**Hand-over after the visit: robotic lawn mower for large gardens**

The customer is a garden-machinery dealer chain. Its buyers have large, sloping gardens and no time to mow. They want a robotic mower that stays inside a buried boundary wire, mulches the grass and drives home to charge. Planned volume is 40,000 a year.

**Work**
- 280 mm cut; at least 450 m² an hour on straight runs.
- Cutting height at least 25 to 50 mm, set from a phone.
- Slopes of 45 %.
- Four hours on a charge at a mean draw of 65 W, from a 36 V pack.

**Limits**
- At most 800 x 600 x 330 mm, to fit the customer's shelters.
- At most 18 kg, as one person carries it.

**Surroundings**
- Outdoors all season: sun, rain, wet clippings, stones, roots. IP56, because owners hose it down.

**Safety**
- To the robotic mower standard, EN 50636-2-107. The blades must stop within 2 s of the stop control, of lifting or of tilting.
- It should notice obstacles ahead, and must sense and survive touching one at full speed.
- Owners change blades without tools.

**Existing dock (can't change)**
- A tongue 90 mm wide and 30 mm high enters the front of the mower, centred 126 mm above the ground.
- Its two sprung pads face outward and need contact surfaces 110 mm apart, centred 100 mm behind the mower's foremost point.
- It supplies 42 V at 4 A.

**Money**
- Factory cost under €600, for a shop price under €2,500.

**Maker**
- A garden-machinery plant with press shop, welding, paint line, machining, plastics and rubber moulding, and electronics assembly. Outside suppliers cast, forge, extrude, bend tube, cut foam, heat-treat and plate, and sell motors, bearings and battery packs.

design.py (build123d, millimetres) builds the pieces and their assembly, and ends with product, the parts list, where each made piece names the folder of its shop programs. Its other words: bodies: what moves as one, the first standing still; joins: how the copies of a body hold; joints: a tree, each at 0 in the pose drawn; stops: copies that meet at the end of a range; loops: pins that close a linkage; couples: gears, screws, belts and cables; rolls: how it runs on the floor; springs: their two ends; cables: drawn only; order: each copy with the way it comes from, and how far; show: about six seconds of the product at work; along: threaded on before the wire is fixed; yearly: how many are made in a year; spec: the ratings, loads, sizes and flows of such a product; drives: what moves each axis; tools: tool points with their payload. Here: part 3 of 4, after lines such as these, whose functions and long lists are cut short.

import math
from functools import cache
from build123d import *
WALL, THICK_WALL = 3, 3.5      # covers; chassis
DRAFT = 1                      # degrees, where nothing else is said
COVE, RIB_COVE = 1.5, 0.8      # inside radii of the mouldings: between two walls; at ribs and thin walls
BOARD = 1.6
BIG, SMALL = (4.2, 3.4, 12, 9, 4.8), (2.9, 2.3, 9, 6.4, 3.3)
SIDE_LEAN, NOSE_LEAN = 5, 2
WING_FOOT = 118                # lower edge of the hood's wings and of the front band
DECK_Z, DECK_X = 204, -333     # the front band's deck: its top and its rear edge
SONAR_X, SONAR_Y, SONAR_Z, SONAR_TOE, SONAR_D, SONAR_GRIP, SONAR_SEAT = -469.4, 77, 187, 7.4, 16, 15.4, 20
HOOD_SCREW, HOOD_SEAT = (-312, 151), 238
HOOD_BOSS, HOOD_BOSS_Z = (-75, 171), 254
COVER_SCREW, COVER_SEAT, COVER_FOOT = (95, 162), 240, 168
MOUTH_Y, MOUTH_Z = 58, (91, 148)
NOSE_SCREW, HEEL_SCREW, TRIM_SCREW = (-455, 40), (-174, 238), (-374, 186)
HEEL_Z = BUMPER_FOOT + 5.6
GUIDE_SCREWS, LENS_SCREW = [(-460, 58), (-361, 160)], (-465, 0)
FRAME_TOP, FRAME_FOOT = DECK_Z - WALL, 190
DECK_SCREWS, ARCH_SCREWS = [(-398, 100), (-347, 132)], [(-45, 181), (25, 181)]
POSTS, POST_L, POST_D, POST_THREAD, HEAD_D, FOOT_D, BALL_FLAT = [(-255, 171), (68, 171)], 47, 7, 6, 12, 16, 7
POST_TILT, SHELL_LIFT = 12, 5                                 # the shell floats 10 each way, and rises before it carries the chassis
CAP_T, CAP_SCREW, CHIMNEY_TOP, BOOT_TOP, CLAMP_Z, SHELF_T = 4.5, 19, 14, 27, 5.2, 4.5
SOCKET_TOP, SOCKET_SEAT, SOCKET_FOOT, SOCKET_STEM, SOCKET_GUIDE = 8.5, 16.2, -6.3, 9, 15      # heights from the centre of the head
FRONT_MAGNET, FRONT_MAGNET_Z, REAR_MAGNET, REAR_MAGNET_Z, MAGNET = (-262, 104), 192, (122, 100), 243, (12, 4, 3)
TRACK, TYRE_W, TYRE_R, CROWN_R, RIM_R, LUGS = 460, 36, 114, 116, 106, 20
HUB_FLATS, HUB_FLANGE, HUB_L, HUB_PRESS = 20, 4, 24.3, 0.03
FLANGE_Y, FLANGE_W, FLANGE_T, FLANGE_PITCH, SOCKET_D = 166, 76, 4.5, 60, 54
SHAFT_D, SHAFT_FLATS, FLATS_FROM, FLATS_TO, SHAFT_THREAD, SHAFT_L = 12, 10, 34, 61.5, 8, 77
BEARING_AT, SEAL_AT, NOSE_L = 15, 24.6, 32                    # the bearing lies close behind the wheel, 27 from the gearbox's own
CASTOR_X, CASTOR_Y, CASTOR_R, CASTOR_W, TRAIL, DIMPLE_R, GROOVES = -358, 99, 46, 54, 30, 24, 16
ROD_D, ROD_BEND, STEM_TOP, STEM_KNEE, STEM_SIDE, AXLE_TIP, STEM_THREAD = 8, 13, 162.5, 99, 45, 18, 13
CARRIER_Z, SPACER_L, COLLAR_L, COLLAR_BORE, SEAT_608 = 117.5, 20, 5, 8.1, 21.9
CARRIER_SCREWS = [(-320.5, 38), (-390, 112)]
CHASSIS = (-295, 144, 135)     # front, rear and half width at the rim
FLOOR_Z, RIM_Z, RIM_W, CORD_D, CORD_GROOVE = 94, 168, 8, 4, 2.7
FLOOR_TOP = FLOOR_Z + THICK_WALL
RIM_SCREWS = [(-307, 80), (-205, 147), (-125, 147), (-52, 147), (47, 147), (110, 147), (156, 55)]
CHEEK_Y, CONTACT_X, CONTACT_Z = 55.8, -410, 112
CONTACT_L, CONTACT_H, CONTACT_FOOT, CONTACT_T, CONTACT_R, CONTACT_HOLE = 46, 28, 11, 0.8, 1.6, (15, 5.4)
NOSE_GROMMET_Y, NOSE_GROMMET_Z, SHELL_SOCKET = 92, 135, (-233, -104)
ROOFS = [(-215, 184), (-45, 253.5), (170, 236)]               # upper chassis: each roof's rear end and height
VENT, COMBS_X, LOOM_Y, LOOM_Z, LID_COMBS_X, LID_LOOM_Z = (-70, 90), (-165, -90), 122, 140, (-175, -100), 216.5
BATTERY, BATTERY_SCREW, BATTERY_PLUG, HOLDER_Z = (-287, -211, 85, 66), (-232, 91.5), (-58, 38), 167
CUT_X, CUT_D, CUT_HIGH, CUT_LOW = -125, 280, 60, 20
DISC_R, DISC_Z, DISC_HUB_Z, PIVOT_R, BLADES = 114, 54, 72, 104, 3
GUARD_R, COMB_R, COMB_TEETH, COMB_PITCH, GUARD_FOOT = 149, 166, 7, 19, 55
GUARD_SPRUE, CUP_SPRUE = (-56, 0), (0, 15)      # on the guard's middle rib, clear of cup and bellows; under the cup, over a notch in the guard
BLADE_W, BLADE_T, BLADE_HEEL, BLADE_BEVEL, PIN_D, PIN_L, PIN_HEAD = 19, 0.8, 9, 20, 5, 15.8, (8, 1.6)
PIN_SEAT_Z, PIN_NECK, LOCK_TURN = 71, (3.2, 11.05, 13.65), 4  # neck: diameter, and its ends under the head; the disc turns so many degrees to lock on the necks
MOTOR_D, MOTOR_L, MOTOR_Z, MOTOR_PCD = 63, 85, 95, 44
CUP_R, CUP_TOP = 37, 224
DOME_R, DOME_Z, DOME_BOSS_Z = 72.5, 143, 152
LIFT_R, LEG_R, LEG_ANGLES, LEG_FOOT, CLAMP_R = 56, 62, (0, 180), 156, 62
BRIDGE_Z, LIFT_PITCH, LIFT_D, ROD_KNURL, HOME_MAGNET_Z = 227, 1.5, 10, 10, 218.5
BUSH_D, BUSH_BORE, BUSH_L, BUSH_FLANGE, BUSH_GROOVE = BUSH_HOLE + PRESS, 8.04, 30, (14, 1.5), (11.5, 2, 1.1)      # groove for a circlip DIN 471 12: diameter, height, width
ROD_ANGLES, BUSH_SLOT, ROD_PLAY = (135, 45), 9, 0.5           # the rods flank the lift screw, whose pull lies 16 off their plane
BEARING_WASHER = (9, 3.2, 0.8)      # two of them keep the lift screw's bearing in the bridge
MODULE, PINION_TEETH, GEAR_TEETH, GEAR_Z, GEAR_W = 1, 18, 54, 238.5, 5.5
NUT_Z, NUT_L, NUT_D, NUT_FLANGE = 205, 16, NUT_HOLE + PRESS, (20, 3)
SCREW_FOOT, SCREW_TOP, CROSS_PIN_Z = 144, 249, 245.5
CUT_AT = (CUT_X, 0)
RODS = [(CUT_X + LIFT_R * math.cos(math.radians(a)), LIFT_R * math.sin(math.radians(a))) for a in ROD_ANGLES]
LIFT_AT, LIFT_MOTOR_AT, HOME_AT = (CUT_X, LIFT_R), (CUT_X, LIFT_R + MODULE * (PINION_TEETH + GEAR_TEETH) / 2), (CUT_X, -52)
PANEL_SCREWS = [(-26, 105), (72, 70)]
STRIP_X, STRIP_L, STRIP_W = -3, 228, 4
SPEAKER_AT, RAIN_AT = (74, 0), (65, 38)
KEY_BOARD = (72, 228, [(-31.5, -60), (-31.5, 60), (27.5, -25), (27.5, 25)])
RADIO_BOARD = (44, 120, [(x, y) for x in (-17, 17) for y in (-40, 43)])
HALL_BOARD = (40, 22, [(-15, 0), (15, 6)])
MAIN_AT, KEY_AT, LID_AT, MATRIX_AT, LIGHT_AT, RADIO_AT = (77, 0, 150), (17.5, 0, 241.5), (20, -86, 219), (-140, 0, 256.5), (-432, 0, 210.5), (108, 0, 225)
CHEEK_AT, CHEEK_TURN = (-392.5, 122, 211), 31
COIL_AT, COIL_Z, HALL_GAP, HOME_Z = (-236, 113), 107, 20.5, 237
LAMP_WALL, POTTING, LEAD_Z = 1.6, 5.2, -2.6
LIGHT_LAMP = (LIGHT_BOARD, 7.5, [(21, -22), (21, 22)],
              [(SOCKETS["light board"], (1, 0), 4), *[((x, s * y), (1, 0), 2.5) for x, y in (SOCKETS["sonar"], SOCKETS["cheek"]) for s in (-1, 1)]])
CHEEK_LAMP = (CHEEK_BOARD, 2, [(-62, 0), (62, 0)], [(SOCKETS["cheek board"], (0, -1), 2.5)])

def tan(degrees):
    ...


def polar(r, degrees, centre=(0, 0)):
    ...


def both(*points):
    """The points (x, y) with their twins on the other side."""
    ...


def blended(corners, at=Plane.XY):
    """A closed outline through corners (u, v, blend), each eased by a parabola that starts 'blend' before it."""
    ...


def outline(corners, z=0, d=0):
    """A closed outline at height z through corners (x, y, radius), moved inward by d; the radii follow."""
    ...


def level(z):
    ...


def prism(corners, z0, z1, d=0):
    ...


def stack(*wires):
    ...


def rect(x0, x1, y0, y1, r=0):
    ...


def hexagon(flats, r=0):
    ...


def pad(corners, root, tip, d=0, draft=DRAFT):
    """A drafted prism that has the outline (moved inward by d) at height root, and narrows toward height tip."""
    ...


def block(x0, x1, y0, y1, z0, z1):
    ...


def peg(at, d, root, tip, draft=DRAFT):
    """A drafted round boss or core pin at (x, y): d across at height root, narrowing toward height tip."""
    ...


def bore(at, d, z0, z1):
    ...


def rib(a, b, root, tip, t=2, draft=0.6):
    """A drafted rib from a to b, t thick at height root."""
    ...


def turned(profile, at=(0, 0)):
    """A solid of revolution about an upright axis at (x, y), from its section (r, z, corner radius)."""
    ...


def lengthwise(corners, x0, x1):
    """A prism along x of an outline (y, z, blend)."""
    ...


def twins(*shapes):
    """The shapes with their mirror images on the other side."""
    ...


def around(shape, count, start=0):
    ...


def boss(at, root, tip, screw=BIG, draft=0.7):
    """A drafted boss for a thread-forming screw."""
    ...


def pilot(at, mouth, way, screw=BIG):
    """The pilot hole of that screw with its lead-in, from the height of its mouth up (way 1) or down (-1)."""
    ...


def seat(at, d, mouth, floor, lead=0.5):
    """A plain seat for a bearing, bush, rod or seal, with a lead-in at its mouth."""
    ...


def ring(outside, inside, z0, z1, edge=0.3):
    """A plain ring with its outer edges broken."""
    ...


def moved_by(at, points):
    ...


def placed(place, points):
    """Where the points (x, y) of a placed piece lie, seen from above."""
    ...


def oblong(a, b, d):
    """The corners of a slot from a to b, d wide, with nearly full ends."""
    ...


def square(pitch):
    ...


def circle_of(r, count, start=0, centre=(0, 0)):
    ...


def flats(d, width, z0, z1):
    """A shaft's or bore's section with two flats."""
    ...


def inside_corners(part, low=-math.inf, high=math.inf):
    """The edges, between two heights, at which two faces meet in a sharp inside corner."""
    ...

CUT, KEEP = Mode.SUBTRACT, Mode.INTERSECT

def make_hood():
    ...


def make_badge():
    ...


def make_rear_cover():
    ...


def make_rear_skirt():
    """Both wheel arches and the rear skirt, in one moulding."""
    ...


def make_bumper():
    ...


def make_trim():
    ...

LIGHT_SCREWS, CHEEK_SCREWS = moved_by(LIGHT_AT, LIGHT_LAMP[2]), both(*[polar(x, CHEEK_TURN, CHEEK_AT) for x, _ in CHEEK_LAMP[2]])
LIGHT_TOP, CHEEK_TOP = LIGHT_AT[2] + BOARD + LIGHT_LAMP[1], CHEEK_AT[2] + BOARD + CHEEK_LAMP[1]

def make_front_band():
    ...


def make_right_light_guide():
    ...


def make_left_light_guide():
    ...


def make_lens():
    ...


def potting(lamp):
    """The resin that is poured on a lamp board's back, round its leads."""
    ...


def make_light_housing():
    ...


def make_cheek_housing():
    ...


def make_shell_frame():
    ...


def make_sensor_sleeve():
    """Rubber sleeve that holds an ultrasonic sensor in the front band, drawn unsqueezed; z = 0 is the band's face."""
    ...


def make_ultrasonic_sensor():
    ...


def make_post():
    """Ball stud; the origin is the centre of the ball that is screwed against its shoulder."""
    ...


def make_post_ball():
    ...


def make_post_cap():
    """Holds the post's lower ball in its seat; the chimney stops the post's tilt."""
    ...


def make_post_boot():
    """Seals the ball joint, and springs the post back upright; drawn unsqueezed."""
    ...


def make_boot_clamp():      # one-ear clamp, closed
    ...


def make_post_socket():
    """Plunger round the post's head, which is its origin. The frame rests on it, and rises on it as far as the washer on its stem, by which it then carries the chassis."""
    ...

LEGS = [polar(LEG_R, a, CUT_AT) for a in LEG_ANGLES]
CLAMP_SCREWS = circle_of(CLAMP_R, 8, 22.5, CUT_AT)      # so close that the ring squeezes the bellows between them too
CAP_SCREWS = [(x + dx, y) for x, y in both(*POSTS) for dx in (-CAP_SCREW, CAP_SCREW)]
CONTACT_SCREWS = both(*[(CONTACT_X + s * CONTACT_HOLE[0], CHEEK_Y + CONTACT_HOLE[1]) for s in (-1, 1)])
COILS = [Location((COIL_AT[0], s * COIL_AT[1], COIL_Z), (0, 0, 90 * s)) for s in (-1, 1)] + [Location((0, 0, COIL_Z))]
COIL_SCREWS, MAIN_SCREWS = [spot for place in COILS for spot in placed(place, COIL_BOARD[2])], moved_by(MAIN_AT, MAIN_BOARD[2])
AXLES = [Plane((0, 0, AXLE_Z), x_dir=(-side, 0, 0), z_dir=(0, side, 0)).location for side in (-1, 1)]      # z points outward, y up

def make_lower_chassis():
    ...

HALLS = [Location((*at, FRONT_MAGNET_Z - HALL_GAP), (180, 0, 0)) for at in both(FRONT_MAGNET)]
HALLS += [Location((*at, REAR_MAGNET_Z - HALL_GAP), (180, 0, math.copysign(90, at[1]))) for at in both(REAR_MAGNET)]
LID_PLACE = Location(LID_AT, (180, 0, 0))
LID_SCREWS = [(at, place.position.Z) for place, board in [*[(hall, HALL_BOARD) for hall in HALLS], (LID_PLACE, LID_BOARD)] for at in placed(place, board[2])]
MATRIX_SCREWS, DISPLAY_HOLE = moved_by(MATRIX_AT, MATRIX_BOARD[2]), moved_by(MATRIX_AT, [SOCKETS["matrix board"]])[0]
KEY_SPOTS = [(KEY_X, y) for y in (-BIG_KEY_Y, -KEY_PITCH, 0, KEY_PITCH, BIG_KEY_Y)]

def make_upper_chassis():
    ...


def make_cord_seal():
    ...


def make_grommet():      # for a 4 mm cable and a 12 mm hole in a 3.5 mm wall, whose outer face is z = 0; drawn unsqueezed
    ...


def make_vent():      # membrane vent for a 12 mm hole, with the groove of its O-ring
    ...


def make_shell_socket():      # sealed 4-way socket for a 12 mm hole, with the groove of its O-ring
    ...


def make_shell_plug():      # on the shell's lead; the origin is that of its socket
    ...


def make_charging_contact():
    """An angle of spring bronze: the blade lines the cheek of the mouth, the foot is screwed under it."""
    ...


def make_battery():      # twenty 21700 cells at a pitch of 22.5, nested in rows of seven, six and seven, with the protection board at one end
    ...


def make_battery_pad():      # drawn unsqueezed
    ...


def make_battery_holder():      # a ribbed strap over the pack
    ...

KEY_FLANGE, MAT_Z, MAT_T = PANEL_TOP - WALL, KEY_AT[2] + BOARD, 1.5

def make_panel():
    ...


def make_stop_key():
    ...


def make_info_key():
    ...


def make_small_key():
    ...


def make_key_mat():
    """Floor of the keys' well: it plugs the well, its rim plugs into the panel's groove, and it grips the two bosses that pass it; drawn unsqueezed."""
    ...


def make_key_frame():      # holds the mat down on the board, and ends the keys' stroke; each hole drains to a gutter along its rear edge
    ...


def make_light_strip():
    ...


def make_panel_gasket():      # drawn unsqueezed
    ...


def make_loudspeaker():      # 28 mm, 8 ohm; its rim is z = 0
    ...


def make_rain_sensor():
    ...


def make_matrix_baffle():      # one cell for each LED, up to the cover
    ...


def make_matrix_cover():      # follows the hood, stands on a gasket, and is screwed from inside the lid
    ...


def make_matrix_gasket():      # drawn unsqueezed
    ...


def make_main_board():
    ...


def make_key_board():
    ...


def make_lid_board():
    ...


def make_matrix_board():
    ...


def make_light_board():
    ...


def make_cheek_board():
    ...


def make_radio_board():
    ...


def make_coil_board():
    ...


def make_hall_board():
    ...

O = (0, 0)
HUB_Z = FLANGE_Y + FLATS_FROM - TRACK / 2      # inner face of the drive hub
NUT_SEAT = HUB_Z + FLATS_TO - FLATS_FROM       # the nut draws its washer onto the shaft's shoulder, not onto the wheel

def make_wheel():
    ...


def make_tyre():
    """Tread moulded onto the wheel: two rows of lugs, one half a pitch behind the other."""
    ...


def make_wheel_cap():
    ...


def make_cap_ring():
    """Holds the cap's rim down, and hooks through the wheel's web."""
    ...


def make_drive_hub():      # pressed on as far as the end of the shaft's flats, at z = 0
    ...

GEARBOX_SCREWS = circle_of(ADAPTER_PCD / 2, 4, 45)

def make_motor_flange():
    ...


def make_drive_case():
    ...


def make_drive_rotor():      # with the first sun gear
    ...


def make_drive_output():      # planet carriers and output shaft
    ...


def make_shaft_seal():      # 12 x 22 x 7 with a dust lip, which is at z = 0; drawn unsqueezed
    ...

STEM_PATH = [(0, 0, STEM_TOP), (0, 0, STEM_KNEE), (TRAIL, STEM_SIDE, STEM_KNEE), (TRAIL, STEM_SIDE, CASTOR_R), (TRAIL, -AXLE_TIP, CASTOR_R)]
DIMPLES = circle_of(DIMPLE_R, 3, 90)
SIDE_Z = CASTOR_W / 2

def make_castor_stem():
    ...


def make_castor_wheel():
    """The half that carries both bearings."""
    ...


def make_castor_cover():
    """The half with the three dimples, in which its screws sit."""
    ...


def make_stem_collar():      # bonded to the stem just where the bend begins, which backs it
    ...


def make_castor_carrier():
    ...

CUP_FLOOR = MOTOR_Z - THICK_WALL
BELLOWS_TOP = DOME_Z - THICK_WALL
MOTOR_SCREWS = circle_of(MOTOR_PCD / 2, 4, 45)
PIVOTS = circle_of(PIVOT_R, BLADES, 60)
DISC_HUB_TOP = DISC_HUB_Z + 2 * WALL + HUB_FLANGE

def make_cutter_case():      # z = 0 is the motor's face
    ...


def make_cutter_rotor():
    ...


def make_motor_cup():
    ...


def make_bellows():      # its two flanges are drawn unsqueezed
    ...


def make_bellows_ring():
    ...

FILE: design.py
def make_guard():
    """A shallow bell over the disc, open at the front, where its comb parts the grass."""
    top, spread = CUP_FLOOR - 2, COMB_PITCH * (COMB_TEETH - 1) / 2
    fall, comb = lambda r: top - (r - 50) * tan(5), [180 - spread + k * COMB_PITCH for k in range(COMB_TEETH)]
    sector = lambda a, widen: stack(*[blended([(10, 0), polar(400, 180 - w), polar(400, 180 + w)], level(z)) for z, w in ((40, a + widen), (100, a))])
    tooth = stack(outline(rect(CUT_D / 2 + 4, COMB_R - 0.6, -2, 2), fall(COMB_R) - 0.5), outline(rect(CUT_D / 2 + 4.6, CUT_D / 2 + 13, -1.3, 1.3), GUARD_FOOT))
    apron = turned([(GUARD_R - 3.4, fall(GUARD_R) - 1), (GUARD_R + 3, fall(GUARD_R) - 1), (GUARD_R + 3, GUARD_FOOT), (GUARD_R - 2.4, GUARD_FOOT)])
    with BuildPart() as guard:
        add(turned([(14, CUP_FLOOR), (31, CUP_FLOOR), (31.4, top), (50, top), (COMB_R, fall(COMB_R)), (COMB_R + 0.2, fall(COMB_R) - WALL),
                    (50, top - WALL), (28.4, top - WALL), (28, CUP_FLOOR - WALL), (14, CUP_FLOOR - WALL)]))
        add(apron - sector(spread + 5, 1.2))
        add(turned([(GUARD_R - 1, 95), (COMB_R + 5, 95), (COMB_R + 5, 50), (GUARD_R + 0.6, 50)]) - sector(spread + 1, 1.2), mode=CUT)
        add([tooth.rotate(Axis.Z, a) for a in comb])
        fillet(inside_corners(guard.part, high=fall(GUARD_R - 10) - WALL), COVE)      # roots of apron and teeth
        for a, reach in [*[(a, COMB_R - 6) for a in comb], *[(a, GUARD_R - 5) for a in range(-90, 91, 45)]]:      # ribs above and below
            upper = rib((46, 0), (reach, 0), fall(COMB_R) - 1, CUP_FLOOR - 0.2, 2.8) - turned([(40, 70), (40, top - 1), (50, top - 1), (COMB_R, fall(COMB_R) - 1), (COMB_R, 70)])
            lower = rib((30, 0), (114, 0), top - 1, DISC_HUB_Z + 2 * WALL + 1.5, 2.8) - turned([(50, 95), (50, top - 1), (COMB_R, fall(COMB_R) - 1), (COMB_R, 95)])
            add([upper.rotate(Axis.Z, a), lower.rotate(Axis.Z, a)])
        fillet([e for e in inside_corners(guard.part) if e.length < GUARD_R], RIB_COVE)      # roots of the ribs
        add(peg(GUARD_SPRUE, 6, top - 1, CUP_FLOOR))      # pad for the sprue
        add([bore(at, 4.5, CUP_FLOOR - 4, CUP_FLOOR + 1) for at in MOTOR_SCREWS] + [peg(CUP_SPRUE, 7, CUP_FLOOR + 1, CUP_FLOOR - 4)], mode=CUT)
    return guard.part


def make_disc_hub():
    with BuildPart() as hub:
        add([peg(O, 32, DISC_HUB_TOP - HUB_FLANGE, DISC_HUB_TOP, 3), pad(hexagon(HUB_FLATS, 1), DISC_HUB_TOP - HUB_FLANGE, DISC_HUB_Z + 0.4, draft=1.5)])
        add(flats(10.1, 8.1, DISC_HUB_Z - 1, DISC_HUB_TOP + 1), mode=CUT)
    return hub.part


def blade_pins():
    return [make_blade_pin().solid().moved(Location((*at, PIN_SEAT_Z))) for at in PIVOTS]


def make_blade_carrier():      # moulded round the heads of the three pins
    z = DISC_HUB_Z + WALL
    with BuildPart() as carrier:
        add(turned([(0, z), (38, z), (68, CUT_HIGH + 4), (DISC_R - 2, CUT_HIGH + 4), (DISC_R - 2.1, CUT_HIGH + 7), (68.6, CUT_HIGH + 7), (38.6, z + WALL), (0, z + WALL)]))
        add([peg(at, 13.4, CUT_HIGH + 5, end) for at in PIVOTS for end in (PIN_SEAT_Z + PIN_HEAD[1] + 2.4, CUT_HIGH + BLADE_T + 0.4)])
        add(around(rib((62, 0), (PIVOT_R - 4, 0), CUT_HIGH + 6.5, PIN_SEAT_Z - 0.5, 2), BLADES, 60))
        add([prism(hexagon(HUB_FLATS + 0.25, 1), z - 1, z + 4), *blade_pins()], mode=CUT)
    return carrier.part


def make_disc():
    """The dished disc under the blades. Its three keyholes are turned onto the pins' necks; on the hub's hexagon it can't turn back."""
    z, rim, top, lip = DISC_HUB_Z, DISC_Z + 4.2, CUT_HIGH - 0.2, PIN_SEAT_Z - PIN_NECK[2] + 0.15
    keyholes = list(zip(PIVOTS, circle_of(PIVOT_R, BLADES, 60 + LOCK_TURN)))
    with BuildPart() as disc:
        add(turned([(0, z), (33, z), (62, DISC_Z, 4), (DISC_R - 3, DISC_Z, 4), (DISC_R, rim), (DISC_R - 2.6, rim), (DISC_R - 3.6, DISC_Z + WALL), (63, DISC_Z + WALL), (34, z + WALL), (0, z + WALL)]))
        add([pad(oblong(pin, entry, 10.4), DISC_Z + 2, top) for pin, entry in keyholes])
        add(prism(hexagon(HUB_FLATS + 0.25, 1), z - 1, z + 4), mode=CUT)
        for pin, entry in keyholes:
            add([pad(oblong(pin, entry, PIN_D + 1), DISC_Z - 1, lip), prism(oblong(pin, entry, PIN_NECK[0] + 0.4), lip - 1, top + 1), bore(entry, PIN_D + 0.6, lip - 1, top + 1)], mode=CUT)
    return disc.part


BLADE_L = math.floor(math.sqrt((CUT_D / 2) ** 2 - (BLADE_W / 2) ** 2) + 0.5) - PIVOT_R      # from the pin to the tip
BLADE_EDGE = BLADE_T / tan(BLADE_BEVEL)


def make_blade():
    """Ground along both sides, as the disc turns both ways."""
    w = BLADE_W / 2
    with BuildPart() as blade:
        with BuildSketch():
            add(Face(outline(rect(-BLADE_HEEL, BLADE_L, -w, w, 1))))
            Circle(PIN_D / 2 + 0.15, mode=CUT)
        extrude(amount=BLADE_T)
        add(twins(lengthwise([(w, 0), (w + 1, 0), (w + 1, 2 * BLADE_T), (w - 2 * BLADE_EDGE, 2 * BLADE_T)], -BLADE_HEEL - 1, BLADE_L + 1)), mode=CUT)
    return blade.part


def blade_pin_blank():
    r, (head, high) = PIN_D / 2, PIN_HEAD
    return turned([(0, high), (head / 2, high, 0.5), (head / 2, 0), (r, 0), (r, -PIN_L + 0.6), (r - 0.5, -PIN_L), (0, -PIN_L)])


def make_blade_pin():      # z = 0 is under the head
    neck, start, end = PIN_NECK
    with BuildPart() as pin:
        add(blade_pin_blank())
        add(ring(PIN_D + 2, neck, -end, -start), mode=CUT)
    return pin.part


def make_hand_nut():
    """Lobed grip round a lock nut; z = 0 bears on the disc."""
    lobes = [(*polar((25, 17)[k % 2], 30 * k), (5, 9)[k % 2]) for k in range(12)]
    with BuildPart() as knob:
        add([pad(lobes, 0, -11, draft=2), peg(O, 21, -1, -14)])
        add(pad(lobes, -12, -WALL, 3.1, 2) - peg(O, 21.2, 0, -15), mode=CUT)
        add([pad(hexagon(13.1, 0.4), -14.5, -WALL, draft=0.5), bore(O, 8.4, -4, 1)], mode=CUT)
    return knob.part


# ---------------------------------------------------------------- cutting height
def make_guide_rod():
    """z = 0 is its foot, which is knurled; the head is tapped M4."""
    r, long = ROD_D / 2, BRIDGE_Z - DOME_Z + 1
    with BuildPart() as rod:
        add(turned([(0, 0), (r - 0.5, 0), (r, 0.5), (r, long - 0.5), (r - 0.5, long), (2, long), (2, long - 10), (1.65, long - 10), (1.65, long - 13), (0, long - 14)]))
    return rod.part


def make_bush():
    """Runs on a greased guide rod; its flange and a circlip hold it in the cup's arm."""
    r, (flange, high), (groove, z, wide) = BUSH_D / 2, BUSH_FLANGE, BUSH_GROOVE
    with BuildPart() as bush:
        add(turned([(BUSH_BORE / 2, 0), (r - 0.5, 0), (r, 0.5), (r, BUSH_L - high), (flange / 2, BUSH_L - high), (flange / 2, BUSH_L), (BUSH_BORE / 2, BUSH_L)]))
        add(ring(BUSH_D + 2, groove, z, z + wide), mode=CUT)
    return bush.part


def make_slotted_bush():
    """Its slot points at the other rod, and takes up the error in their spacing."""
    with BuildPart() as bush:
        add(make_bush())
        add(prism(rect(-BUSH_SLOT / 2, BUSH_SLOT / 2, -BUSH_BORE / 2, BUSH_BORE / 2, BUSH_BORE / 2 - 0.1), -1, BUSH_L + 1), mode=CUT)
    return bush.part


def make_circlip():      # DIN 471 12, as it sits in its groove
    with BuildPart() as clip:
        add([bore((-0.35, 0), 15, 0, 1), prism(rect(4, 9, -3.4, 3.4, 1), 0, 1)])
        add([bore(O, BUSH_GROOVE[0], -1, 2), block(0, 10, -0.5, 0.5, -1, 2), *[bore(at, 1.7, -1, 2) for at in both((7.3, 1.9))]], mode=CUT)
    return clip.part


# Diameter, and height of its upper end. A 608 bearing is pressed on (k6) as far as the screw's shoulder; two screwed washers keep it in the bridge.
SCREW_STEPS = [(6, DOME_BOSS_Z + 1), (LIFT_D, BRIDGE_Z + WALL), (8.01, SCREW_TOP)]


def make_lift_screw():
    (foot, z1), (body, z2), (neck, z3) = SCREW_STEPS
    with BuildPart() as screw:
        add(turned([(0, SCREW_FOOT), (foot / 2 - 0.5, SCREW_FOOT), (foot / 2, SCREW_FOOT + 0.5), (foot / 2, z1), (body / 2 - 1, z1), (body / 2, z1 + 1), (body / 2, z2), (neck / 2, z2), (neck / 2, z3 - 0.5), (neck / 2 - 0.5, z3), (0, z3)]))
        with Locations((0, 0, CROSS_PIN_Z)):
            Cylinder(1.25, 20, rotation=(0, 90, 0), mode=CUT)
    return screw.part


def make_lift_nut():
    """Brass, M10, knurled and pressed into the cup's arm."""
    flange, high = NUT_FLANGE
    with BuildPart() as nut:
        add(turned([(LIFT_D / 2, 0), (flange / 2, 0), (flange / 2, high), (NUT_D / 2, high), (NUT_D / 2, NUT_L - 0.5), (NUT_D / 2 - 0.5, NUT_L), (LIFT_D / 2, NUT_L)]))
    return nut.part


def teeth(count, z0, z1, start):
    """An involute spur gear, 20 degrees, with 0.24 of backlash on the pair."""
    pitch = MODULE * count / 2
    base, tip, root = pitch * math.cos(math.radians(20)), pitch + MODULE, pitch - 1.25 * MODULE
    roll = lambda r: math.degrees(math.tan(math.acos(base / r)) - math.acos(base / r))
    half = lambda r: 90 / count - math.degrees(0.06 / pitch) + roll(pitch) - roll(max(r, base))
    radii = [max(root, base) + (tip - max(root, base)) * k / 2 for k in range(3)]
    edges = []
    for k in range(count):
        a = start + 360 * k / count
        spot = lambda r, s, a=a: Vector(*polar(r, a + s * half(r)), z0)
        rising, falling = [spot(r, -1) for r in radii], [spot(r, 1) for r in radii[::-1]]
        edges += [Edge.make_three_point_arc(*rising), Edge.make_line(rising[-1], falling[0]), Edge.make_three_point_arc(*falling), Edge.make_line(spot(root, 1), spot(root, -1, a + 360 / count))]
        if root < base:
            edges += [Edge.make_line(spot(root, -1), rising[0]), Edge.make_line(falling[-1], spot(root, 1))]
    return Solid.extrude(Face(Wire(edges)), (0, 0, z1 - z0))


def make_lift_gear():
    low, top, rim = BRIDGE_Z + WALL + 7, GEAR_Z + GEAR_W, MODULE * GEAR_TEETH / 2 - 4
    with BuildPart() as gear:
        add(teeth(GEAR_TEETH, GEAR_Z, top, 90 + 180 / GEAR_TEETH))
        add([turned([(7, z + way), (7.1, z - way * deep), (rim - 0.1, z - way * deep), (rim, z + way)]) for z, way, deep in ((GEAR_Z, -1, 2.3), (top, 1, 1.1))], mode=CUT)
        add([peg(O, 12.2, GEAR_Z + 1, low), peg(O, 13.8, top - 1, CROSS_PIN_Z + 2)])
        add([peg(O, 8.42, SCREW_TOP, low - 0.5, 0.55), block(-8, 8, -1.3, 1.3, CROSS_PIN_Z - 1.25, SCREW_TOP)], mode=CUT)
    return gear.part


def d_shaft(d, z0, z1):
    return bore(O, d, z0, z1) & block(-d, d / 2 - 0.5, -d, d, z0, z1)


def make_pinion():
    with BuildPart() as pinion:
        add(teeth(PINION_TEETH, GEAR_Z - 1, GEAR_Z + GEAR_W + 0.5, 270))
        add(d_shaft(5.9, GEAR_Z - 2, GEAR_Z + GEAR_W + 1), mode=CUT)
    return pinion.part


LIFT_MOTOR_SCREWS = circle_of(11, 4, 45, LIFT_MOTOR_AT)
HOME_PLACE = Location((*HOME_AT, HOME_Z))
HOME_SCREWS, BEARING_SCREWS = placed(HOME_PLACE, HALL_BOARD[2]), circle_of(14.2, 2, 0, LIFT_AT)


def make_lift_bridge():
    top, mouth = BRIDGE_Z + WALL, BRIDGE_Z - 2.5
    slot = lambda d: oblong(*moved_by(RODS[1], [(-ROD_PLAY, 0), (ROD_PLAY, 0)]), d)
    plan = [(CUT_X + s * x, y, r) for s, order in ((1, 1), (-1, -1)) for x, y, r in [(26, -66, 8), (73, -14, 10), (73, 14, 10), (50, 58, 12), (20, 110, 14)][::order]]
    with BuildPart() as bridge:
        add(pad(plan, BRIDGE_Z, top + 4))
        add(pad(plan, top + 5, top, 2.4), mode=CUT)
        add([peg(at, 17.5, BRIDGE_Z + 1, LEG_FOOT, 0.8) for at in LEGS] + [peg(LIFT_AT, 27.6, top - 1, top + 7)] + [boss(at, top - 1, HOME_Z, SMALL) for at in HOME_SCREWS])
        add([peg(RODS[0], 12, BRIDGE_Z + 1, mouth), pad(slot(12), BRIDGE_Z + 1, mouth)] + [boss(at, top - 1, top + 7, SMALL) for at in BEARING_SCREWS])
        add([seat(LIFT_AT, SEAT_608, top + 7, top), bore(LIFT_AT, 17, top - 0.6, top + 1), bore(LIFT_AT, LIFT_D + 1, BRIDGE_Z - 1, top), bore(LIFT_MOTOR_AT, 16.1, BRIDGE_Z - 1, top + 1), bore(CUT_AT, 62, BRIDGE_Z - 1, top + 1)], mode=CUT)
        add([hole for at in LEGS for hole in (peg(at, 11.8, top + 0.5, LEG_FOOT + WALL, 0.8), bore(at, BIG[4], LEG_FOOT - 1, LEG_FOOT + 4))], mode=CUT)
        # The first rod places the bridge; the second lies in a slot, which takes up the shrinkage of bridge and chassis
        add([seat(RODS[0], ROD_D + 0.1, mouth, BRIDGE_Z), bore(RODS[0], 4.5, BRIDGE_Z - 1, top + 1)], mode=CUT)
        add([stack(*[outline(slot(ROD_D + 0.1), z, d) for z, d in ((mouth, -0.3), (mouth + 0.5, 0), (BRIDGE_Z, 0))]), prism(slot(4.5), BRIDGE_Z - 1, top + 1)], mode=CUT)
        add([bore(at, 3.4, BRIDGE_Z - 1, top + 1) for at in LIFT_MOTOR_SCREWS] + [pilot(at, HOME_Z, -1, (*SMALL[:2], 8.6)) for at in HOME_SCREWS], mode=CUT)
        add([pilot(at, top + 7, -1, (*SMALL[:2], 11)) for at in BEARING_SCREWS], mode=CUT)
    return bridge.part


def make_lift_motor():      # 28 mm planetary gearmotor, 27:1, with encoder; z = 0 is its face
    with BuildPart() as motor:
        add(turned([(3.05, 2), (8, 2), (8, 0), (13.6, 0), (14, -0.4), (14, -26.6), (13.4, -27), (13.85, -27.4), (13.85, -65), (12.5, -65), (12.5, -74), (0, -74), (0, -10), (3.05, -10)]))
        add([bore(at, 3, -6, 1) for at in circle_of(11, 4, 45)], mode=CUT)
    return motor.part


def make_lift_motor_shaft():
    with BuildPart() as shaft:
        add([bore(O, 6, -9.9, 10), d_shaft(6, 10, 16)])
    return shaft.part


# ---------------------------------------------------------------- standard parts
def tapping_screw(d, long):
    """Thread-forming pan head screw for plastics."""
    head, high = {4.2: (8, 3.5), 2.9: (5.5, 2.4)}[d]
    with BuildPart() as screw:
        add(turned([(0, high), (head * 0.32, high), (head / 2, high * 0.58), (head / 2, 0), (d / 2, 0), (d / 2, -long + 0.8 * d), (d * 0.1, -long), (0, -long)]))
        add(prism(hexagon(d * 0.72), high * 0.4, high + 1), mode=CUT)      # six-lobe socket
    return screw.part


def cap_screw(d, long):      # ISO 4762
    head, key_size = {3: (5.5, 2.5), 4: (7, 3)}[d]
    with BuildPart() as screw:
        add(turned([(0, d), (head / 2 - 0.3, d), (head / 2, d - 0.3), (head / 2, 0), (d / 2, 0), (d / 2, -long + 0.4), (d / 2 - 0.4, -long), (0, -long)]))
        add(prism(hexagon(key_size), d * 0.45, d + 1), mode=CUT)
    return screw.part


def hex_nut(d, width, high, crown=0):
    with BuildPart() as nut:
        add(prism(hexagon(width), 0, high))
        add(turned([(0, 0), (width / 2, 0), (width * 0.6, 1), (width * 0.6, high - 1), (width / 2, high), (0, high)]), mode=KEEP)
        if crown:
            add(peg(O, width - 0.8, high, high + crown, 20))
        add(bore(O, d, -1, 20), mode=CUT)
    return nut.part


def plain_ring(outside, inside, high):
    with BuildPart() as part:
        add(ring(outside, inside, 0, high))
    return part.part


def o_ring(inside, cord):
    with BuildPart() as part:
        Torus((inside + cord) / 2, cord / 2)
    return part.part


def spring_pin(d, long):      # ISO 8752, as it sits in its hole
    with BuildPart() as pin:
        add(ring(d, d - 1, -long / 2, long / 2))
        add(block(0, d, -0.1, 0.1, -long, long), mode=CUT)
    return pin.part


# ---------------------------------------------------------------- where the copies lie
def on(spots, z, turn=0):
    """Upright at each (x, y): a screw's shank points down."""
    return [Location((*at, z), (0, 0, turn)) for at in spots]


def beneath(spots, z):
    """Upside down at each (x, y): a screw's shank points up."""
    return [Location((*at, z), (180, 0, 0)) for at in spots]


def on_axles(y, spots=(O,), axles=AXLES):
    return [axle * Location((*at, y)) for axle in axles for at in spots]


SIDES = ("left", "right")
SWIVELS = both((CASTOR_X, CASTOR_Y))
CASTORS = [Location((x + TRAIL, y, CASTOR_R), (90, 0, 0)) for x, y in SWIVELS]
FEET = both(*POSTS)
SONARS = [Plane((SONAR_X, s * SONAR_Y, SONAR_Z), z_dir=(-1, s * tan(SONAR_TOE), tan(NOSE_LEAN))).location for s in (-1, 1)]
CHEEKS = [Location((CHEEK_AT[0], s * CHEEK_AT[1], CHEEK_AT[2]), (0, 0, 90 + s * (CHEEK_TURN - 90))) for s in (-1, 1)]
PINS = moved_by(CUT_AT, PIVOTS)
LIFT_BEARING_Z, UPPER_RACE = BRIDGE_Z + WALL, CARRIER_Z + 7 + SPACER_L
ROOF_Z, STEM_END = [z for _, z in ROOFS], RIM_Z + POST_L + SOCKET_GUIDE + SHELL_LIFT

# Fasteners and bearings, by what they hold
USES = {
    "Screw 4.2": {
        "rim": on(both(*RIM_SCREWS), RIM_Z + 4), "holder": on(both(BATTERY_SCREW), HOLDER_Z + WALL), "flange": on_axles(FLANGE_Y + FLANGE_T, square(FLANGE_PITCH)),
        "bridge": on(LEGS, LEG_FOOT + WALL), "bellows": beneath(CLAMP_SCREWS, BELLOWS_TOP - 4), "carrier": beneath(both(*CARRIER_SCREWS), CARRIER_Z),
        "panel": beneath(both(*PANEL_SCREWS), ROOF_Z[2] - THICK_WALL), "caps": on(CAP_SCREWS, RIM_Z + CAP_T),
        "trim": beneath(both(TRIM_SCREW), WING_FOOT), "nose": beneath(both(NOSE_SCREW), MOUTH_Z[1]), "heel": beneath(both(HEEL_SCREW), HEEL_Z - WALL),
        "deck": on(both(*DECK_SCREWS), DECK_Z), "arch": on(both(*ARCH_SCREWS), FRAME_TOP + SHELF_T), "under hood": beneath(both(HOOD_BOSS), HOOD_BOSS_Z - WALL),
        "hood": on(both(HOOD_SCREW), HOOD_SEAT + WALL), "cover": on(both(COVER_SCREW), COVER_SEAT + WALL), "sockets": on(FEET, STEM_END + 1)},
    "Screw 2.9": {
        "coils": on(COIL_SCREWS, COIL_Z + BOARD), "main": on(MAIN_SCREWS, MAIN_AT[2] + BOARD), "home": on(HOME_SCREWS, HOME_Z + BOARD),
        "lid": [place for at, z in LID_SCREWS for place in beneath([at], z - BOARD)], "radio": beneath(moved_by(RADIO_AT, RADIO_BOARD[2]), RADIO_AT[2] - BOARD), "keys": beneath(moved_by(KEY_AT, KEY_BOARD[2]), KEY_AT[2]),
        "contacts": beneath(CONTACT_SCREWS, CONTACT_Z - CONTACT_T), "castors": on_axles(11, DIMPLES, CASTORS),
        "light": on(LIGHT_SCREWS, LIGHT_TOP + LAMP_WALL), "guides": beneath([*both(*GUIDE_SCREWS), LENS_SCREW], DECK_Z - WALL), "cheeks": on(CHEEK_SCREWS, CHEEK_TOP + LAMP_WALL),
        "front magnets": beneath(both(FRONT_MAGNET), FRONT_MAGNET_Z), "rear magnets": beneath(both(REAR_MAGNET), REAR_MAGNET_Z), "home magnet": on([HOME_AT], HOME_MAGNET_Z + MAGNET[2]),
        "lift bearing": on(BEARING_SCREWS, LIFT_BEARING_Z + 7 + BEARING_WASHER[2])},
    "Screw M4x12": {"gearbox": on_axles(FLANGE_Y + FLANGE_T, GEARBOX_SCREWS), "rods": on(RODS, BRIDGE_Z + WALL)},
    "Bearing 608": {
        "lower swivel": on(SWIVELS, CARRIER_Z), "upper swivel": on(SWIVELS, UPPER_RACE), "first castor": on_axles(-SIDE_Z, axles=CASTORS),
        "second castor": on_axles(7 + SPACER_L - SIDE_Z, axles=CASTORS), "lift": on([LIFT_AT], LIFT_BEARING_Z)},
    "Spacer": {"swivel": on(SWIVELS, CARRIER_Z + 7), "castor": on_axles(7 - SIDE_Z, axles=CASTORS)},
    "Stem collar": {"swivel": on(SWIVELS, CARRIER_Z - COLLAR_L), "castor": on_axles(-SIDE_Z - COLLAR_L, axles=CASTORS)},
    "Lock nut": {"swivel": on(SWIVELS, UPPER_RACE + 7), "castor": on_axles(14 + SPACER_L - SIDE_Z, axles=CASTORS), "disc": beneath([CUT_AT], DISC_HUB_Z - WALL)},
    "O-ring": {"flange": on_axles(FLANGE_Y + 0.75), "cup": on([CUT_AT], MOTOR_Z - 0.75)},
    "Screw seal": {"gearbox": on_axles(FLANGE_Y + 0.375, GEARBOX_SCREWS)},
    "Magnet": {"front": on(both(FRONT_MAGNET), FRONT_MAGNET_Z), "rear": on(both(REAR_MAGNET), REAR_MAGNET_Z), "cup": on([HOME_AT], HOME_MAGNET_Z)},
    "Hall board": {"shell": HALLS, "home": [HOME_PLACE]},
    "Grommet": {"nose": [Location((CHASSIS[0] + (RIM_Z - NOSE_GROMMET_Z) * tan(DRAFT), y, NOSE_GROMMET_Z), (0, -90, 0)) for y in (-NOSE_GROMMET_Y, NOSE_GROMMET_Y)]},
    "Vent seal": {"vent": on([VENT], ROOF_Z[1] + 0.55), "socket": on([SHELL_SOCKET], ROOF_Z[0] + 0.55)},
}
USES["Bearing 608 inner"] = USES["Bearing 608"]


def places(piece):
    return [place for use in USES[piece].values() for place in use]


def used(piece, *uses):
    """The names of the copies that have these uses."""
    every = [use for use, where in USES[piece].items() for _ in where]
    return [f"{piece}-{k}" for use in uses for k, own in enumerate(every, 1) if own == use]


def copies(piece, count):
    return [f"{piece}-{k + 1}" for k in range(count)]


if __name__ == "__main__":
    cutter, lift = Location((*CUT_AT, 0)), Location((*LIFT_AT, 0))
    coil_board, hall_board, grommet, contact, guide_rod, small_key = make_coil_board(), make_hall_board(), make_grommet(), make_charging_contact(), make_guide_rod(), make_small_key()
    drive_case, drive_rotor, drive_output, flange, shaft_seal, drive_hub = make_drive_case(), make_drive_rotor(), make_drive_output(), make_motor_flange(), make_shaft_seal(), make_drive_hub()
    wheel, tyre, wheel_cap, cap_ring, blade, blade_pin = make_wheel(), make_tyre(), make_wheel_cap(), make_cap_ring(), make_blade(), make_blade_pin()
    stem, collar, castor_wheel, castor_cover, sleeve, sonar = make_castor_stem(), make_stem_collar(), make_castor_wheel(), make_castor_cover(), make_sensor_sleeve(), make_ultrasonic_sensor()
    post, post_ball, post_cap, post_boot, post_socket = make_post(), make_post_ball(), make_post_cap(), make_post_boot(), make_post_socket()
    big_screw, small_screw, long_screw, m4x12, m4x16, m3x8 = tapping_screw(4.2, 13), tapping_screw(2.9, 9.5), tapping_screw(2.9, 16), cap_screw(4, 12), cap_screw(4, 16), cap_screw(3, 8)
    outer_608, inner_608, outer_6001, inner_6001 = plain_ring(22, 12.6, 7), plain_ring(12.5, 8, 7), plain_ring(28, 17.2, 8), plain_ring(17.1, 12, 8)
    spacer, washer, post_washer, lock_nut, magnet = plain_ring(12, 8.3, SPACER_L), plain_ring(24, 8.4, 2), plain_ring(12, 4.3, 1), hex_nut(8, 13, 6.8, 2.4), plain_ring(*MAGNET)
    circlip, boot_clamp, face_seal, screw_seal, vent_seal = make_circlip(), make_boot_clamp(), o_ring(56, 2), o_ring(5, 1), o_ring(12, 1.5)
    cheek_board, cheek_housing, cheek_resin, bearing_washer = make_cheek_board(), make_cheek_housing(), potting(CHEEK_LAMP), plain_ring(*BEARING_WASHER)

    assembly = Compound(children=[
        Location() * make_lower_chassis(),  # Lower chassis-1
        Location() * make_upper_chassis(),  # Upper chassis-1
        Location((0, 0, RIM_Z - CORD_GROOVE + CORD_D / 2)) * make_cord_seal(),  # Cord seal-1
        *[place * grommet for place in places("Grommet")],  # Grommet
        Location((*VENT, ROOF_Z[1])) * make_vent(),  # Vent-1

        Location((*SHELL_SOCKET, ROOF_Z[0])) * make_shell_socket(),  # Shell socket-1
        Location((*SHELL_SOCKET, ROOF_Z[0])) * make_shell_plug(),  # Shell plug-1
        *[place * vent_seal for place in places("Vent seal")],  # Vent seal
        *[Location((CONTACT_X, s * CHEEK_Y, CONTACT_Z), (0, 0, 90 - 90 * s)) * contact for s in (-1, 1)],  # Charging contact
        Location((0, 0, FLOOR_TOP)) * make_battery(),  # Battery-1
        Location((0, 0, FLOOR_TOP + BATTERY[3])) * make_battery_pad(),  # Battery pad-1
        Location() * make_battery_holder(),  # Battery holder-1
        Location(MAIN_AT) * make_main_board(),  # Main board-1
        LID_PLACE * make_lid_board(),  # Lid board-1
        *[place * coil_board for place in COILS],  # Coil board
        *[place * hall_board for place in places("Hall board")],  # Hall board
        Location(RADIO_AT) * Location((0, 0, -BOARD)) * make_radio_board(),  # Radio board-1
        Location(MATRIX_AT) * make_matrix_board(),  # Matrix board-1
        Location() * make_matrix_baffle(),  # Matrix baffle-1
        Location() * make_matrix_cover(),  # Matrix cover-1
        Location((0, 0, ROOF_Z[1])) * make_matrix_gasket(),  # Matrix gasket-1
        *[place * long_screw for place in beneath(MATRIX_SCREWS, ROOF_Z[1] - THICK_WALL)],  # Screw 2.9 long
        Location() * make_panel(),  # Panel-1
        Location((0, 0, ROOF_Z[2])) * make_panel_gasket(),  # Panel gasket-1
        Location((*KEY_SPOTS[0], 0)) * make_stop_key(),  # Stop key-1
        *[place * small_key for place in on(KEY_SPOTS[1:4], 0)],  # Small key
        Location((*KEY_SPOTS[4], 0)) * make_info_key(),  # Info key-1
        Location() * make_key_frame(),  # Key frame-1
        Location() * make_key_mat(),  # Key mat-1
        Location(KEY_AT) * make_key_board(),  # Key board-1
        Location((STRIP_X, 0, 0)) * make_light_strip(),  # Light strip-1
        Location((*SPEAKER_AT, KEY_FLANGE)) * make_loudspeaker(),  # Loudspeaker-1
        Location((*RAIN_AT, KEY_FLANGE)) * make_rain_sensor(),  # Rain sensor-1
        *[place * drive_case for place in on_axles(FLANGE_Y)],  # Wheel gearmotor
        *[place * drive_rotor for place in on_axles(FLANGE_Y)],  # Wheel motor rotor
        *[place * drive_output for place in on_axles(FLANGE_Y)],  # Wheel gearmotor shaft
        *[place * flange for place in on_axles(FLANGE_Y)],  # Motor flange
        *[place * face_seal for place in places("O-ring")],  # O-ring
        *[place * screw_seal for place in places("Screw seal")],  # Screw seal
        *[place * outer_6001 for place in on_axles(FLANGE_Y + BEARING_AT)],  # Bearing 6001
        *[place * inner_6001 for place in on_axles(FLANGE_Y + BEARING_AT)],  # Bearing 6001 inner
        *[place * shaft_seal for place in on_axles(FLANGE_Y + SEAL_AT)],  # Shaft seal
        *[place * drive_hub for place in on_axles(TRACK / 2 + HUB_Z)],  # Drive hub
        *[place * wheel for place in on_axles(TRACK / 2)],  # Wheel
        *[place * tyre for place in on_axles(TRACK / 2)],  # Tyre
        *[place * washer for place in on_axles(TRACK / 2 + NUT_SEAT)],  # Wheel washer
        *[place * lock_nut for place in on_axles(TRACK / 2 + NUT_SEAT + 2)],  # Wheel nut
        *[place * wheel_cap for place in on_axles(TRACK / 2)],  # Wheel cap
        *[place * cap_ring for place in on_axles(TRACK / 2)],  # Cap ring
        Location() * make_castor_carrier(),  # Castor carrier-1
        *[place * stem for place in on(SWIVELS, 0)],  # Castor stem
        *[place * collar for place in places("Stem collar")],  # Stem collar
        *[place * castor_wheel for place in CASTORS],  # Castor wheel
        *[place * castor_cover for place in CASTORS],  # Castor cover
        *[place * outer_608 for place in places("Bearing 608")],  # Bearing 608
        *[place * inner_608 for place in places("Bearing 608")],  # Bearing 608 inner
        *[place * spacer for place in places("Spacer")],  # Spacer
        *[place * lock_nut for place in places("Lock nut")],  # Lock nut
        cutter * make_motor_cup(),  # Motor cup-1
        cutter * Location((0, 0, MOTOR_Z)) * make_cutter_case(),  # Cutter motor-1
        cutter * Location((0, 0, MOTOR_Z)) * make_cutter_rotor(),  # Cutter rotor-1
        cutter * make_bellows(),  # Bellows-1
        cutter * make_bellows_ring(),  # Bellows ring-1
        cutter * make_guard(),  # Guard-1
        *[cutter * place * m4x16 for place in beneath(MOTOR_SCREWS, CUP_FLOOR - WALL)],  # Screw M4x16
        cutter * make_disc_hub(),  # Disc hub-1
        cutter * make_blade_carrier(),  # Blade carrier-1
        *[place * blade_pin for place in on(PINS, PIN_SEAT_Z)],  # Blade pin
        *[Location((*at, CUT_HIGH), (0, 0, 60 + 120 * k)) * blade for k, at in enumerate(PINS)],  # Blade
        cutter * make_disc(),  # Disc-1
        cutter * Location((0, 0, DISC_HUB_Z)) * make_hand_nut(),  # Hand nut-1
        *[place * guide_rod for place in on(RODS, DOME_Z - 1)],  # Guide rod
        Location((*RODS[0], CUP_TOP - BUSH_L)) * make_bush(),  # Bush-1
        Location((*RODS[1], CUP_TOP - BUSH_L)) * make_slotted_bush(),  # Slotted bush-1
        *[place * circlip for place in on(RODS, CUP_TOP - BUSH_L + BUSH_GROOVE[1] + 0.05, -90)],  # Circlip
        lift * make_lift_screw(),  # Lift screw-1
        lift * Location((0, 0, NUT_Z)) * make_lift_nut(),  # Lift nut-1
        lift * make_lift_gear(),  # Lift gear-1
        lift * Location((0, 0, CROSS_PIN_Z), (0, 90, 0)) * spring_pin(2.5, 14),  # Cross pin-1
        *[place * bearing_washer for place in on(BEARING_SCREWS, LIFT_BEARING_Z + 7)],  # Bearing washer
        Location() * make_lift_bridge(),  # Lift bridge-1
        Location((*LIFT_MOTOR_AT, BRIDGE_Z)) * make_lift_motor(),  # Lift gearmotor-1
        Location((*LIFT_MOTOR_AT, BRIDGE_Z)) * make_lift_motor_shaft(),  # Lift gearmotor shaft-1
        Location((*LIFT_MOTOR_AT, 0)) * make_pinion(),  # Pinion-1
        *[place * m3x8 for place in on(LIFT_MOTOR_SCREWS, BRIDGE_Z + WALL)],  # Screw M3x8
        *[place * magnet for place in places("Magnet")],  # Magnet
        *[place * post for place in on(FEET, RIM_Z)],  # Post
        *[place * post_ball for place in on(FEET, RIM_Z)],  # Post ball
        *[place * post_cap for place in on(FEET, RIM_Z)],  # Post cap
        *[place * post_boot for place in on(FEET, RIM_Z)],  # Post boot
        *[Location((x, y, RIM_Z + CLAMP_Z), (0, 0, math.copysign(90, y))) * boot_clamp for x, y in FEET],  # Boot clamp
        *[place * post_socket for place in on(FEET, RIM_Z + POST_L)],  # Post socket
        *[place * post_washer for place in on(FEET, STEM_END)],  # Post washer
        Location() * make_shell_frame(),  # Shell frame-1
        Location() * make_hood(),  # Hood-1
        Location() * make_badge(),  # Badge-1
        Location() * make_rear_cover(),  # Rear cover-1
        Location() * make_rear_skirt(),  # Rear skirt-1
        Location() * make_bumper(),  # Bumper-1
        Location() * make_trim(),  # Trim-1
        Location() * make_front_band(),  # Front band-1
        Location() * make_left_light_guide(),  # Left light guide-1
        Location() * make_right_light_guide(),  # Right light guide-1
        Location() * make_lens(),  # Lens-1
        Location(LIGHT_AT) * make_light_board(),  # Light board-1
        Location(LIGHT_AT) * make_light_housing(),  # Light housing-1
        Location(LIGHT_AT) * potting(LIGHT_LAMP),  # Light potting-1
        *[place * cheek_board for place in CHEEKS],  # Cheek board
        *[place * cheek_housing for place in CHEEKS],  # Cheek housing
        *[place * cheek_resin for place in CHEEKS],  # Cheek potting
        *[place * sleeve for place in SONARS],  # Sensor sleeve
        *[place * sonar for place in SONARS],  # Ultrasonic sensor
        *[place * big_screw for place in places("Screw 4.2")],  # Screw 4.2
        *[place * small_screw for place in places("Screw 2.9")],  # Screw 2.9
        *[place * m4x12 for place in places("Screw M4x12")],  # Screw M4x12
    ])


# ---------------------------------------------------------------- product
GREY, BLACK, ORANGE, INNER = "#666e73 plastic", "#232425 plastic", "#f47a1f plastic", "#2c2d2f plastic"
WHEEL_DRIVE = "brushless planetary gearbox motor 42 mm, 36 V 30 W, 150:1, 39 rpm, 6 N m, with Hall sensors"
CUTTER_DRIVE = "brushless motor 63 mm, 36 V 90 W, 2400 rpm, 0.35 N m, with Hall sensors and sealed bearings"
SEALED_608 = "ball bearing 608 2RS, 8 x 22 x 7"
LIFT_DRIVE = "planetary gear motor 28 mm, 12 V, 220 rpm, 0.2 N m, with encoder"


def made(material, finish, *names, **words):
    return {name: {"folder": name.lower().replace(" ", "_"), "material": material, "finish": finish, **words} for name in names}


def bought(name, material, finish, grams, **words):
    return {"bought": name, "material": material, "finish": finish, "grams": grams, **words}


def thread(male, d, pitch, start, end):
    return {"male": male, "d": d, "pitch": pitch, "from": list(start), "to": list(end)}


def tapped(d, pitch, spots, z0, z1):
    return [thread(False, d, pitch, (*at, z0), (*at, z1)) for at in spots]


PIECES = {
    # The hood's ASA is a tinted grade that passes the display's light, and the light guides' PC a diffusing one
    **made("ASA", GREY, "Hood", "Rear cover", "Trim"), **made("ASA", ORANGE, "Badge", "Cap ring"), **made("ASA", BLACK, "Front band"), **made("ASA", "#3b3d40 plastic", "Wheel cap"),
    **made("PP", BLACK, "Bumper", "Rear skirt", "Wheel"), **made("TPE", "black rubber", "Tyre"),
    **made("PP-GF30", INNER, "Lower chassis", "Upper chassis", "Shell frame", "Battery holder", "Motor cup", "Guard", "Bellows ring"),
    **made("PA6-GF30", INNER, "Castor carrier", "Lift bridge", "Motor flange", "Blade carrier", "Disc", "Hand nut"), **made("PA6", BLACK, "Castor wheel", "Castor cover", "Pinion"),
    **made("acetal (POM)", "white plastic", "Lift gear"), **made("acetal (POM)", BLACK, "Post cap", "Post socket"),
    **made("PC", "#e9ebee plastic", "Left light guide", "Right light guide", "Lens", "Light strip"), **made("PC", "clear", "Matrix cover", "Light housing", "Cheek housing"),
    **made("PC-ABS", BLACK, "Panel", "Small key", "Info key", "Key frame", "Matrix baffle"), **made("PC-ABS", "#d0201c plastic", "Stop key"), **made("silicone", "grey rubber", "Key mat"),
    **made("rubber EPDM", "black rubber", "Bellows", "Post boot", "Sensor sleeve"), **made("foam", "black foam", "Battery pad", "Panel gasket", "Matrix gasket"),
    **made("aluminium A380", "aluminium", "Drive hub", "Disc hub"), **made("stainless steel 420", "stainless steel", "Blade", "Blade pin"), **made("phosphor bronze", "nickel", "Charging contact"),
    **made("bolt steel 23MnB4", "zinc steel", "Post", threads=[thread(True, POST_THREAD, 1, (0, 0, -2), (0, 0, BALL_FLAT - 1))]),
    **made("bolt steel 23MnB4", "zinc steel", "Castor stem", threads=[thread(True, ROD_D, 1.25, STEM_PATH[0], (0, 0, STEM_TOP - STEM_THREAD)), thread(True, ROD_D, 1.25, STEM_PATH[-1], (TRAIL, STEM_THREAD - AXLE_TIP, CASTOR_R))]),
    **made("stainless steel 303", "stainless steel", "Stem collar"), **made("brass C360", "brass", "Bush", "Slotted bush"),
    **made("stainless steel 303", "stainless steel", "Guide rod", threads=tapped(4, 0.7, [O], BRIDGE_Z - DOME_Z + 1, BRIDGE_Z - DOME_Z - 9)),
    **made("stainless steel 303", "stainless steel", "Lift screw", threads=[thread(True, LIFT_D, LIFT_PITCH, (0, 0, SCREW_STEPS[0][1]), (0, 0, SCREW_STEPS[1][1]))]),
    **made("brass C360", "brass", "Lift nut", threads=tapped(LIFT_D, LIFT_PITCH, [O], 0, NUT_L)),
    **made("FR4", "#1d6b3a plastic", "Main board", "Lid board", "Key board", "Matrix board", "Light board", "Cheek board", "Radio board", "Coil board", "Hall board"),
    "Wheel gearmotor": bought(WHEEL_DRIVE, "steel", "steel", 620, threads=tapped(4, 0.7, GEARBOX_SCREWS, 0, -8.5)),
    "Wheel motor rotor": bought(WHEEL_DRIVE, "steel", "steel", 110),
    "Wheel gearmotor shaft": bought(WHEEL_DRIVE, "steel", "steel", 250, threads=[thread(True, SHAFT_THREAD, 1.25, (0, 0, SHAFT_L), (0, 0, FLATS_TO))]),
    "Cutter motor": bought(CUTTER_DRIVE, "aluminium", "aluminium", 750, threads=tapped(4, 0.7, MOTOR_SCREWS, 0, 11.5)),
    "Cutter rotor": bought(CUTTER_DRIVE, "steel", "steel", 400, threads=[thread(True, 8, 1.25, (0, 0, DISC_HUB_Z - 14.5 - MOTOR_Z), (0, 0, DISC_HUB_Z + 0.5 - MOTOR_Z))]),
    "Lift gearmotor": bought(LIFT_DRIVE, "steel", "steel", 155, threads=tapped(3, 0.5, circle_of(11, 4, 45), 0, -6)),
    "Lift gearmotor shaft": bought(LIFT_DRIVE, "steel", "steel", 5),
    "Battery": bought("lithium-ion battery pack 10S2P 21700, 36 V 10 Ah 360 Wh, with protection board and thermistor", "PC-ABS", BLACK, 1800),
    "Loudspeaker": bought("waterproof loudspeaker 28 mm, 8 ohm 1 W", "steel", BLACK, 6),
    "Rain sensor": bought("capacitive rain sensor, 7 mm button, 5 V", "stainless steel 304", "stainless steel", 2),
    "Ultrasonic sensor": bought("waterproof ultrasonic transducer 16 mm, 40 kHz, 140 V, with sealed socket", "aluminium", BLACK, 5),
    "Vent": bought("snap-in membrane vent 12 mm, IP67", "PA6", BLACK, 1.5),
    "Shell socket": bought("snap-in sealed connector 4-way, 3 A, IP67: panel socket for a 12 mm hole", "PA6", BLACK, 2.5),
    "Shell plug": bought("snap-in sealed connector 4-way, 3 A, IP67: cable plug", "PA6", BLACK, 3.5),
    "Light potting": bought("polyurethane potting resin, 23 ml", "resin", BLACK, 27), "Cheek potting": bought("polyurethane potting resin, 9 ml", "resin", BLACK, 10),
    "Wheel washer": bought("large washer DIN 9021, 8.4 x 24 x 2", "stainless steel 304", "stainless steel", 6.2),
    "Bearing washer": bought("large washer DIN 9021, 3.2 x 9 x 0.8", "stainless steel 304", "stainless steel", 0.35),
    "Post washer": bought("large washer DIN 9021, 4.3 x 12 x 1", "stainless steel 304", "stainless steel", 0.8),
    "Grommet": bought("rubber grommet for a 12 mm hole, bore 4", "rubber EPDM", "black rubber", 0.7),
    "Cord seal": bought("sponge cord seal 4 mm, endless, 1377 long", "foam", "black foam", 9),
    "Shaft seal": bought("double-lip oil seal 12 x 22 x 7, NBR", "rubber NBR", "black rubber", 4.1),
    "Post ball": bought("steel ball 16 mm, tapped M6", "stainless steel 304", "stainless steel", 14, threads=tapped(POST_THREAD, 1, [O], BALL_FLAT - 1.2, -4)),
    "Bearing 608": bought(SEALED_608, "steel", "steel", 8), "Bearing 608 inner": bought(SEALED_608, "steel", "steel", 4),
    "Magnet": bought("neodymium ring magnet 12 x 4 x 3, N35", "steel", "nickel", 2.3),
    "Circlip": bought("circlip DIN 471 12 x 1", "spring steel", "blackened steel", 0.5, flexible=True),
    "Boot clamp": bought("stepless one-ear clamp 28.6, band 5 x 0.5", "stainless steel 304", "stainless steel", 2),
    "Spacer": bought("bearing spacer tube 8.3 x 12 x 20", "aluminium", "aluminium", 3.2),
    "Cross pin": bought("slotted spring pin ISO 8752 2.5 x 14", "spring steel", "blackened steel", 0.3),
    # The M3 and M4 screws and the posts' threads carry a patch of locking compound
    **{name: {"bought": size} for name, size in {
        "Screw 4.2": "TAPPING 4.2x13", "Screw 2.9": "TAPPING 2.9x9.5", "Screw 2.9 long": "TAPPING 2.9x16", "Screw M4x12": "ISO4762 M4x12", "Screw M4x16": "ISO4762 M4x16", "Screw M3x8": "ISO4762 M3x8",
        "Bearing 6001": "BEARING 6001", "Bearing 6001 inner": "BEARING 6001", "Lock nut": "ISO7040 M8",
        "Wheel nut": "ISO7040 M8", "O-ring": "ORING 56x2", "Screw seal": "ORING 5x1", "Vent seal": "ORING 12x1.5"}.items()},
}


def numbered(k, *pieces):
    return [f"{piece}-{k + 1}" for piece in pieces]


def share(k, piece, *uses):
    """Those copies of these uses that lie on the left (k = 0) or on the right (k = 1)."""
    return [name for use in uses for names in [used(piece, use)] for name in names[k * len(names) // 2:(k + 1) * len(names) // 2]]


KEYS = ["Stop key-1", *copies("Small key", 3), "Info key-1"]
KEY_NAMES = ["stop key", "lock key", "start key", "home key", "info key"]
POST_NAMES = ["front left post", "front right post", "rear left post", "rear right post"]
SOCKET_NAMES = [name.replace("post", "socket") for name in POST_NAMES]
BUSHES = ["Bush-1", "Slotted bush-1"]
LAMPS = [numbered(0, "Light housing", "Light board", "Light potting"), *[numbered(k, "Cheek housing", "Cheek board", "Cheek potting") for k in range(2)]]
RACES = ("lower swivel", "upper swivel", "first castor", "second castor")
SHELL_PIECES = ["Shell frame", "Hood", "Badge", "Rear cover", "Rear skirt", "Bumper", "Trim", "Front band", "Left light guide", "Right light guide", "Lens"]

BODIES = {
    "chassis": ["Lower chassis-1"],
    "cutter head": [*numbered(0, "Motor cup", "Cutter motor", "Guard", "Lift nut"), *copies("Screw M4x16", 4), *BUSHES, *copies("Circlip", 2),
                    *used("Magnet", "cup"), *used("Screw 2.9", "home magnet"), *used("O-ring", "cup")],
    "disc": [*numbered(0, "Cutter rotor", "Disc hub", "Blade carrier", "Disc", "Hand nut"), *copies("Blade pin", BLADES), *used("Lock nut", "disc")],
    **{f"blade {k + 1}": numbered(k, "Blade") for k in range(BLADES)},
    "lift screw": [*numbered(0, "Lift screw", "Lift gear", "Cross pin"), *used("Bearing 608 inner", "lift")],
    "lift motor": numbered(0, "Lift gearmotor shaft", "Pinion"),
    **{name: [key] for name, key in zip(KEY_NAMES, KEYS)},
    **{name: numbered(k, "Post", "Post ball") for k, name in enumerate(POST_NAMES)},
    **{name: [*numbered(k, "Post socket", "Post washer"), used("Screw 4.2", "sockets")[k]] for k, name in enumerate(SOCKET_NAMES)},
    "shell": [*numbered(0, *SHELL_PIECES), *[name for lamp in LAMPS for name in lamp], *copies("Sensor sleeve", 2), *copies("Ultrasonic sensor", 2), *used("Magnet", "front", "rear"),
              *used("Screw 4.2", "trim", "nose", "heel", "deck", "arch", "under hood", "hood", "cover"), *used("Screw 2.9", "light", "guides", "cheeks", "front magnets", "rear magnets")],
}
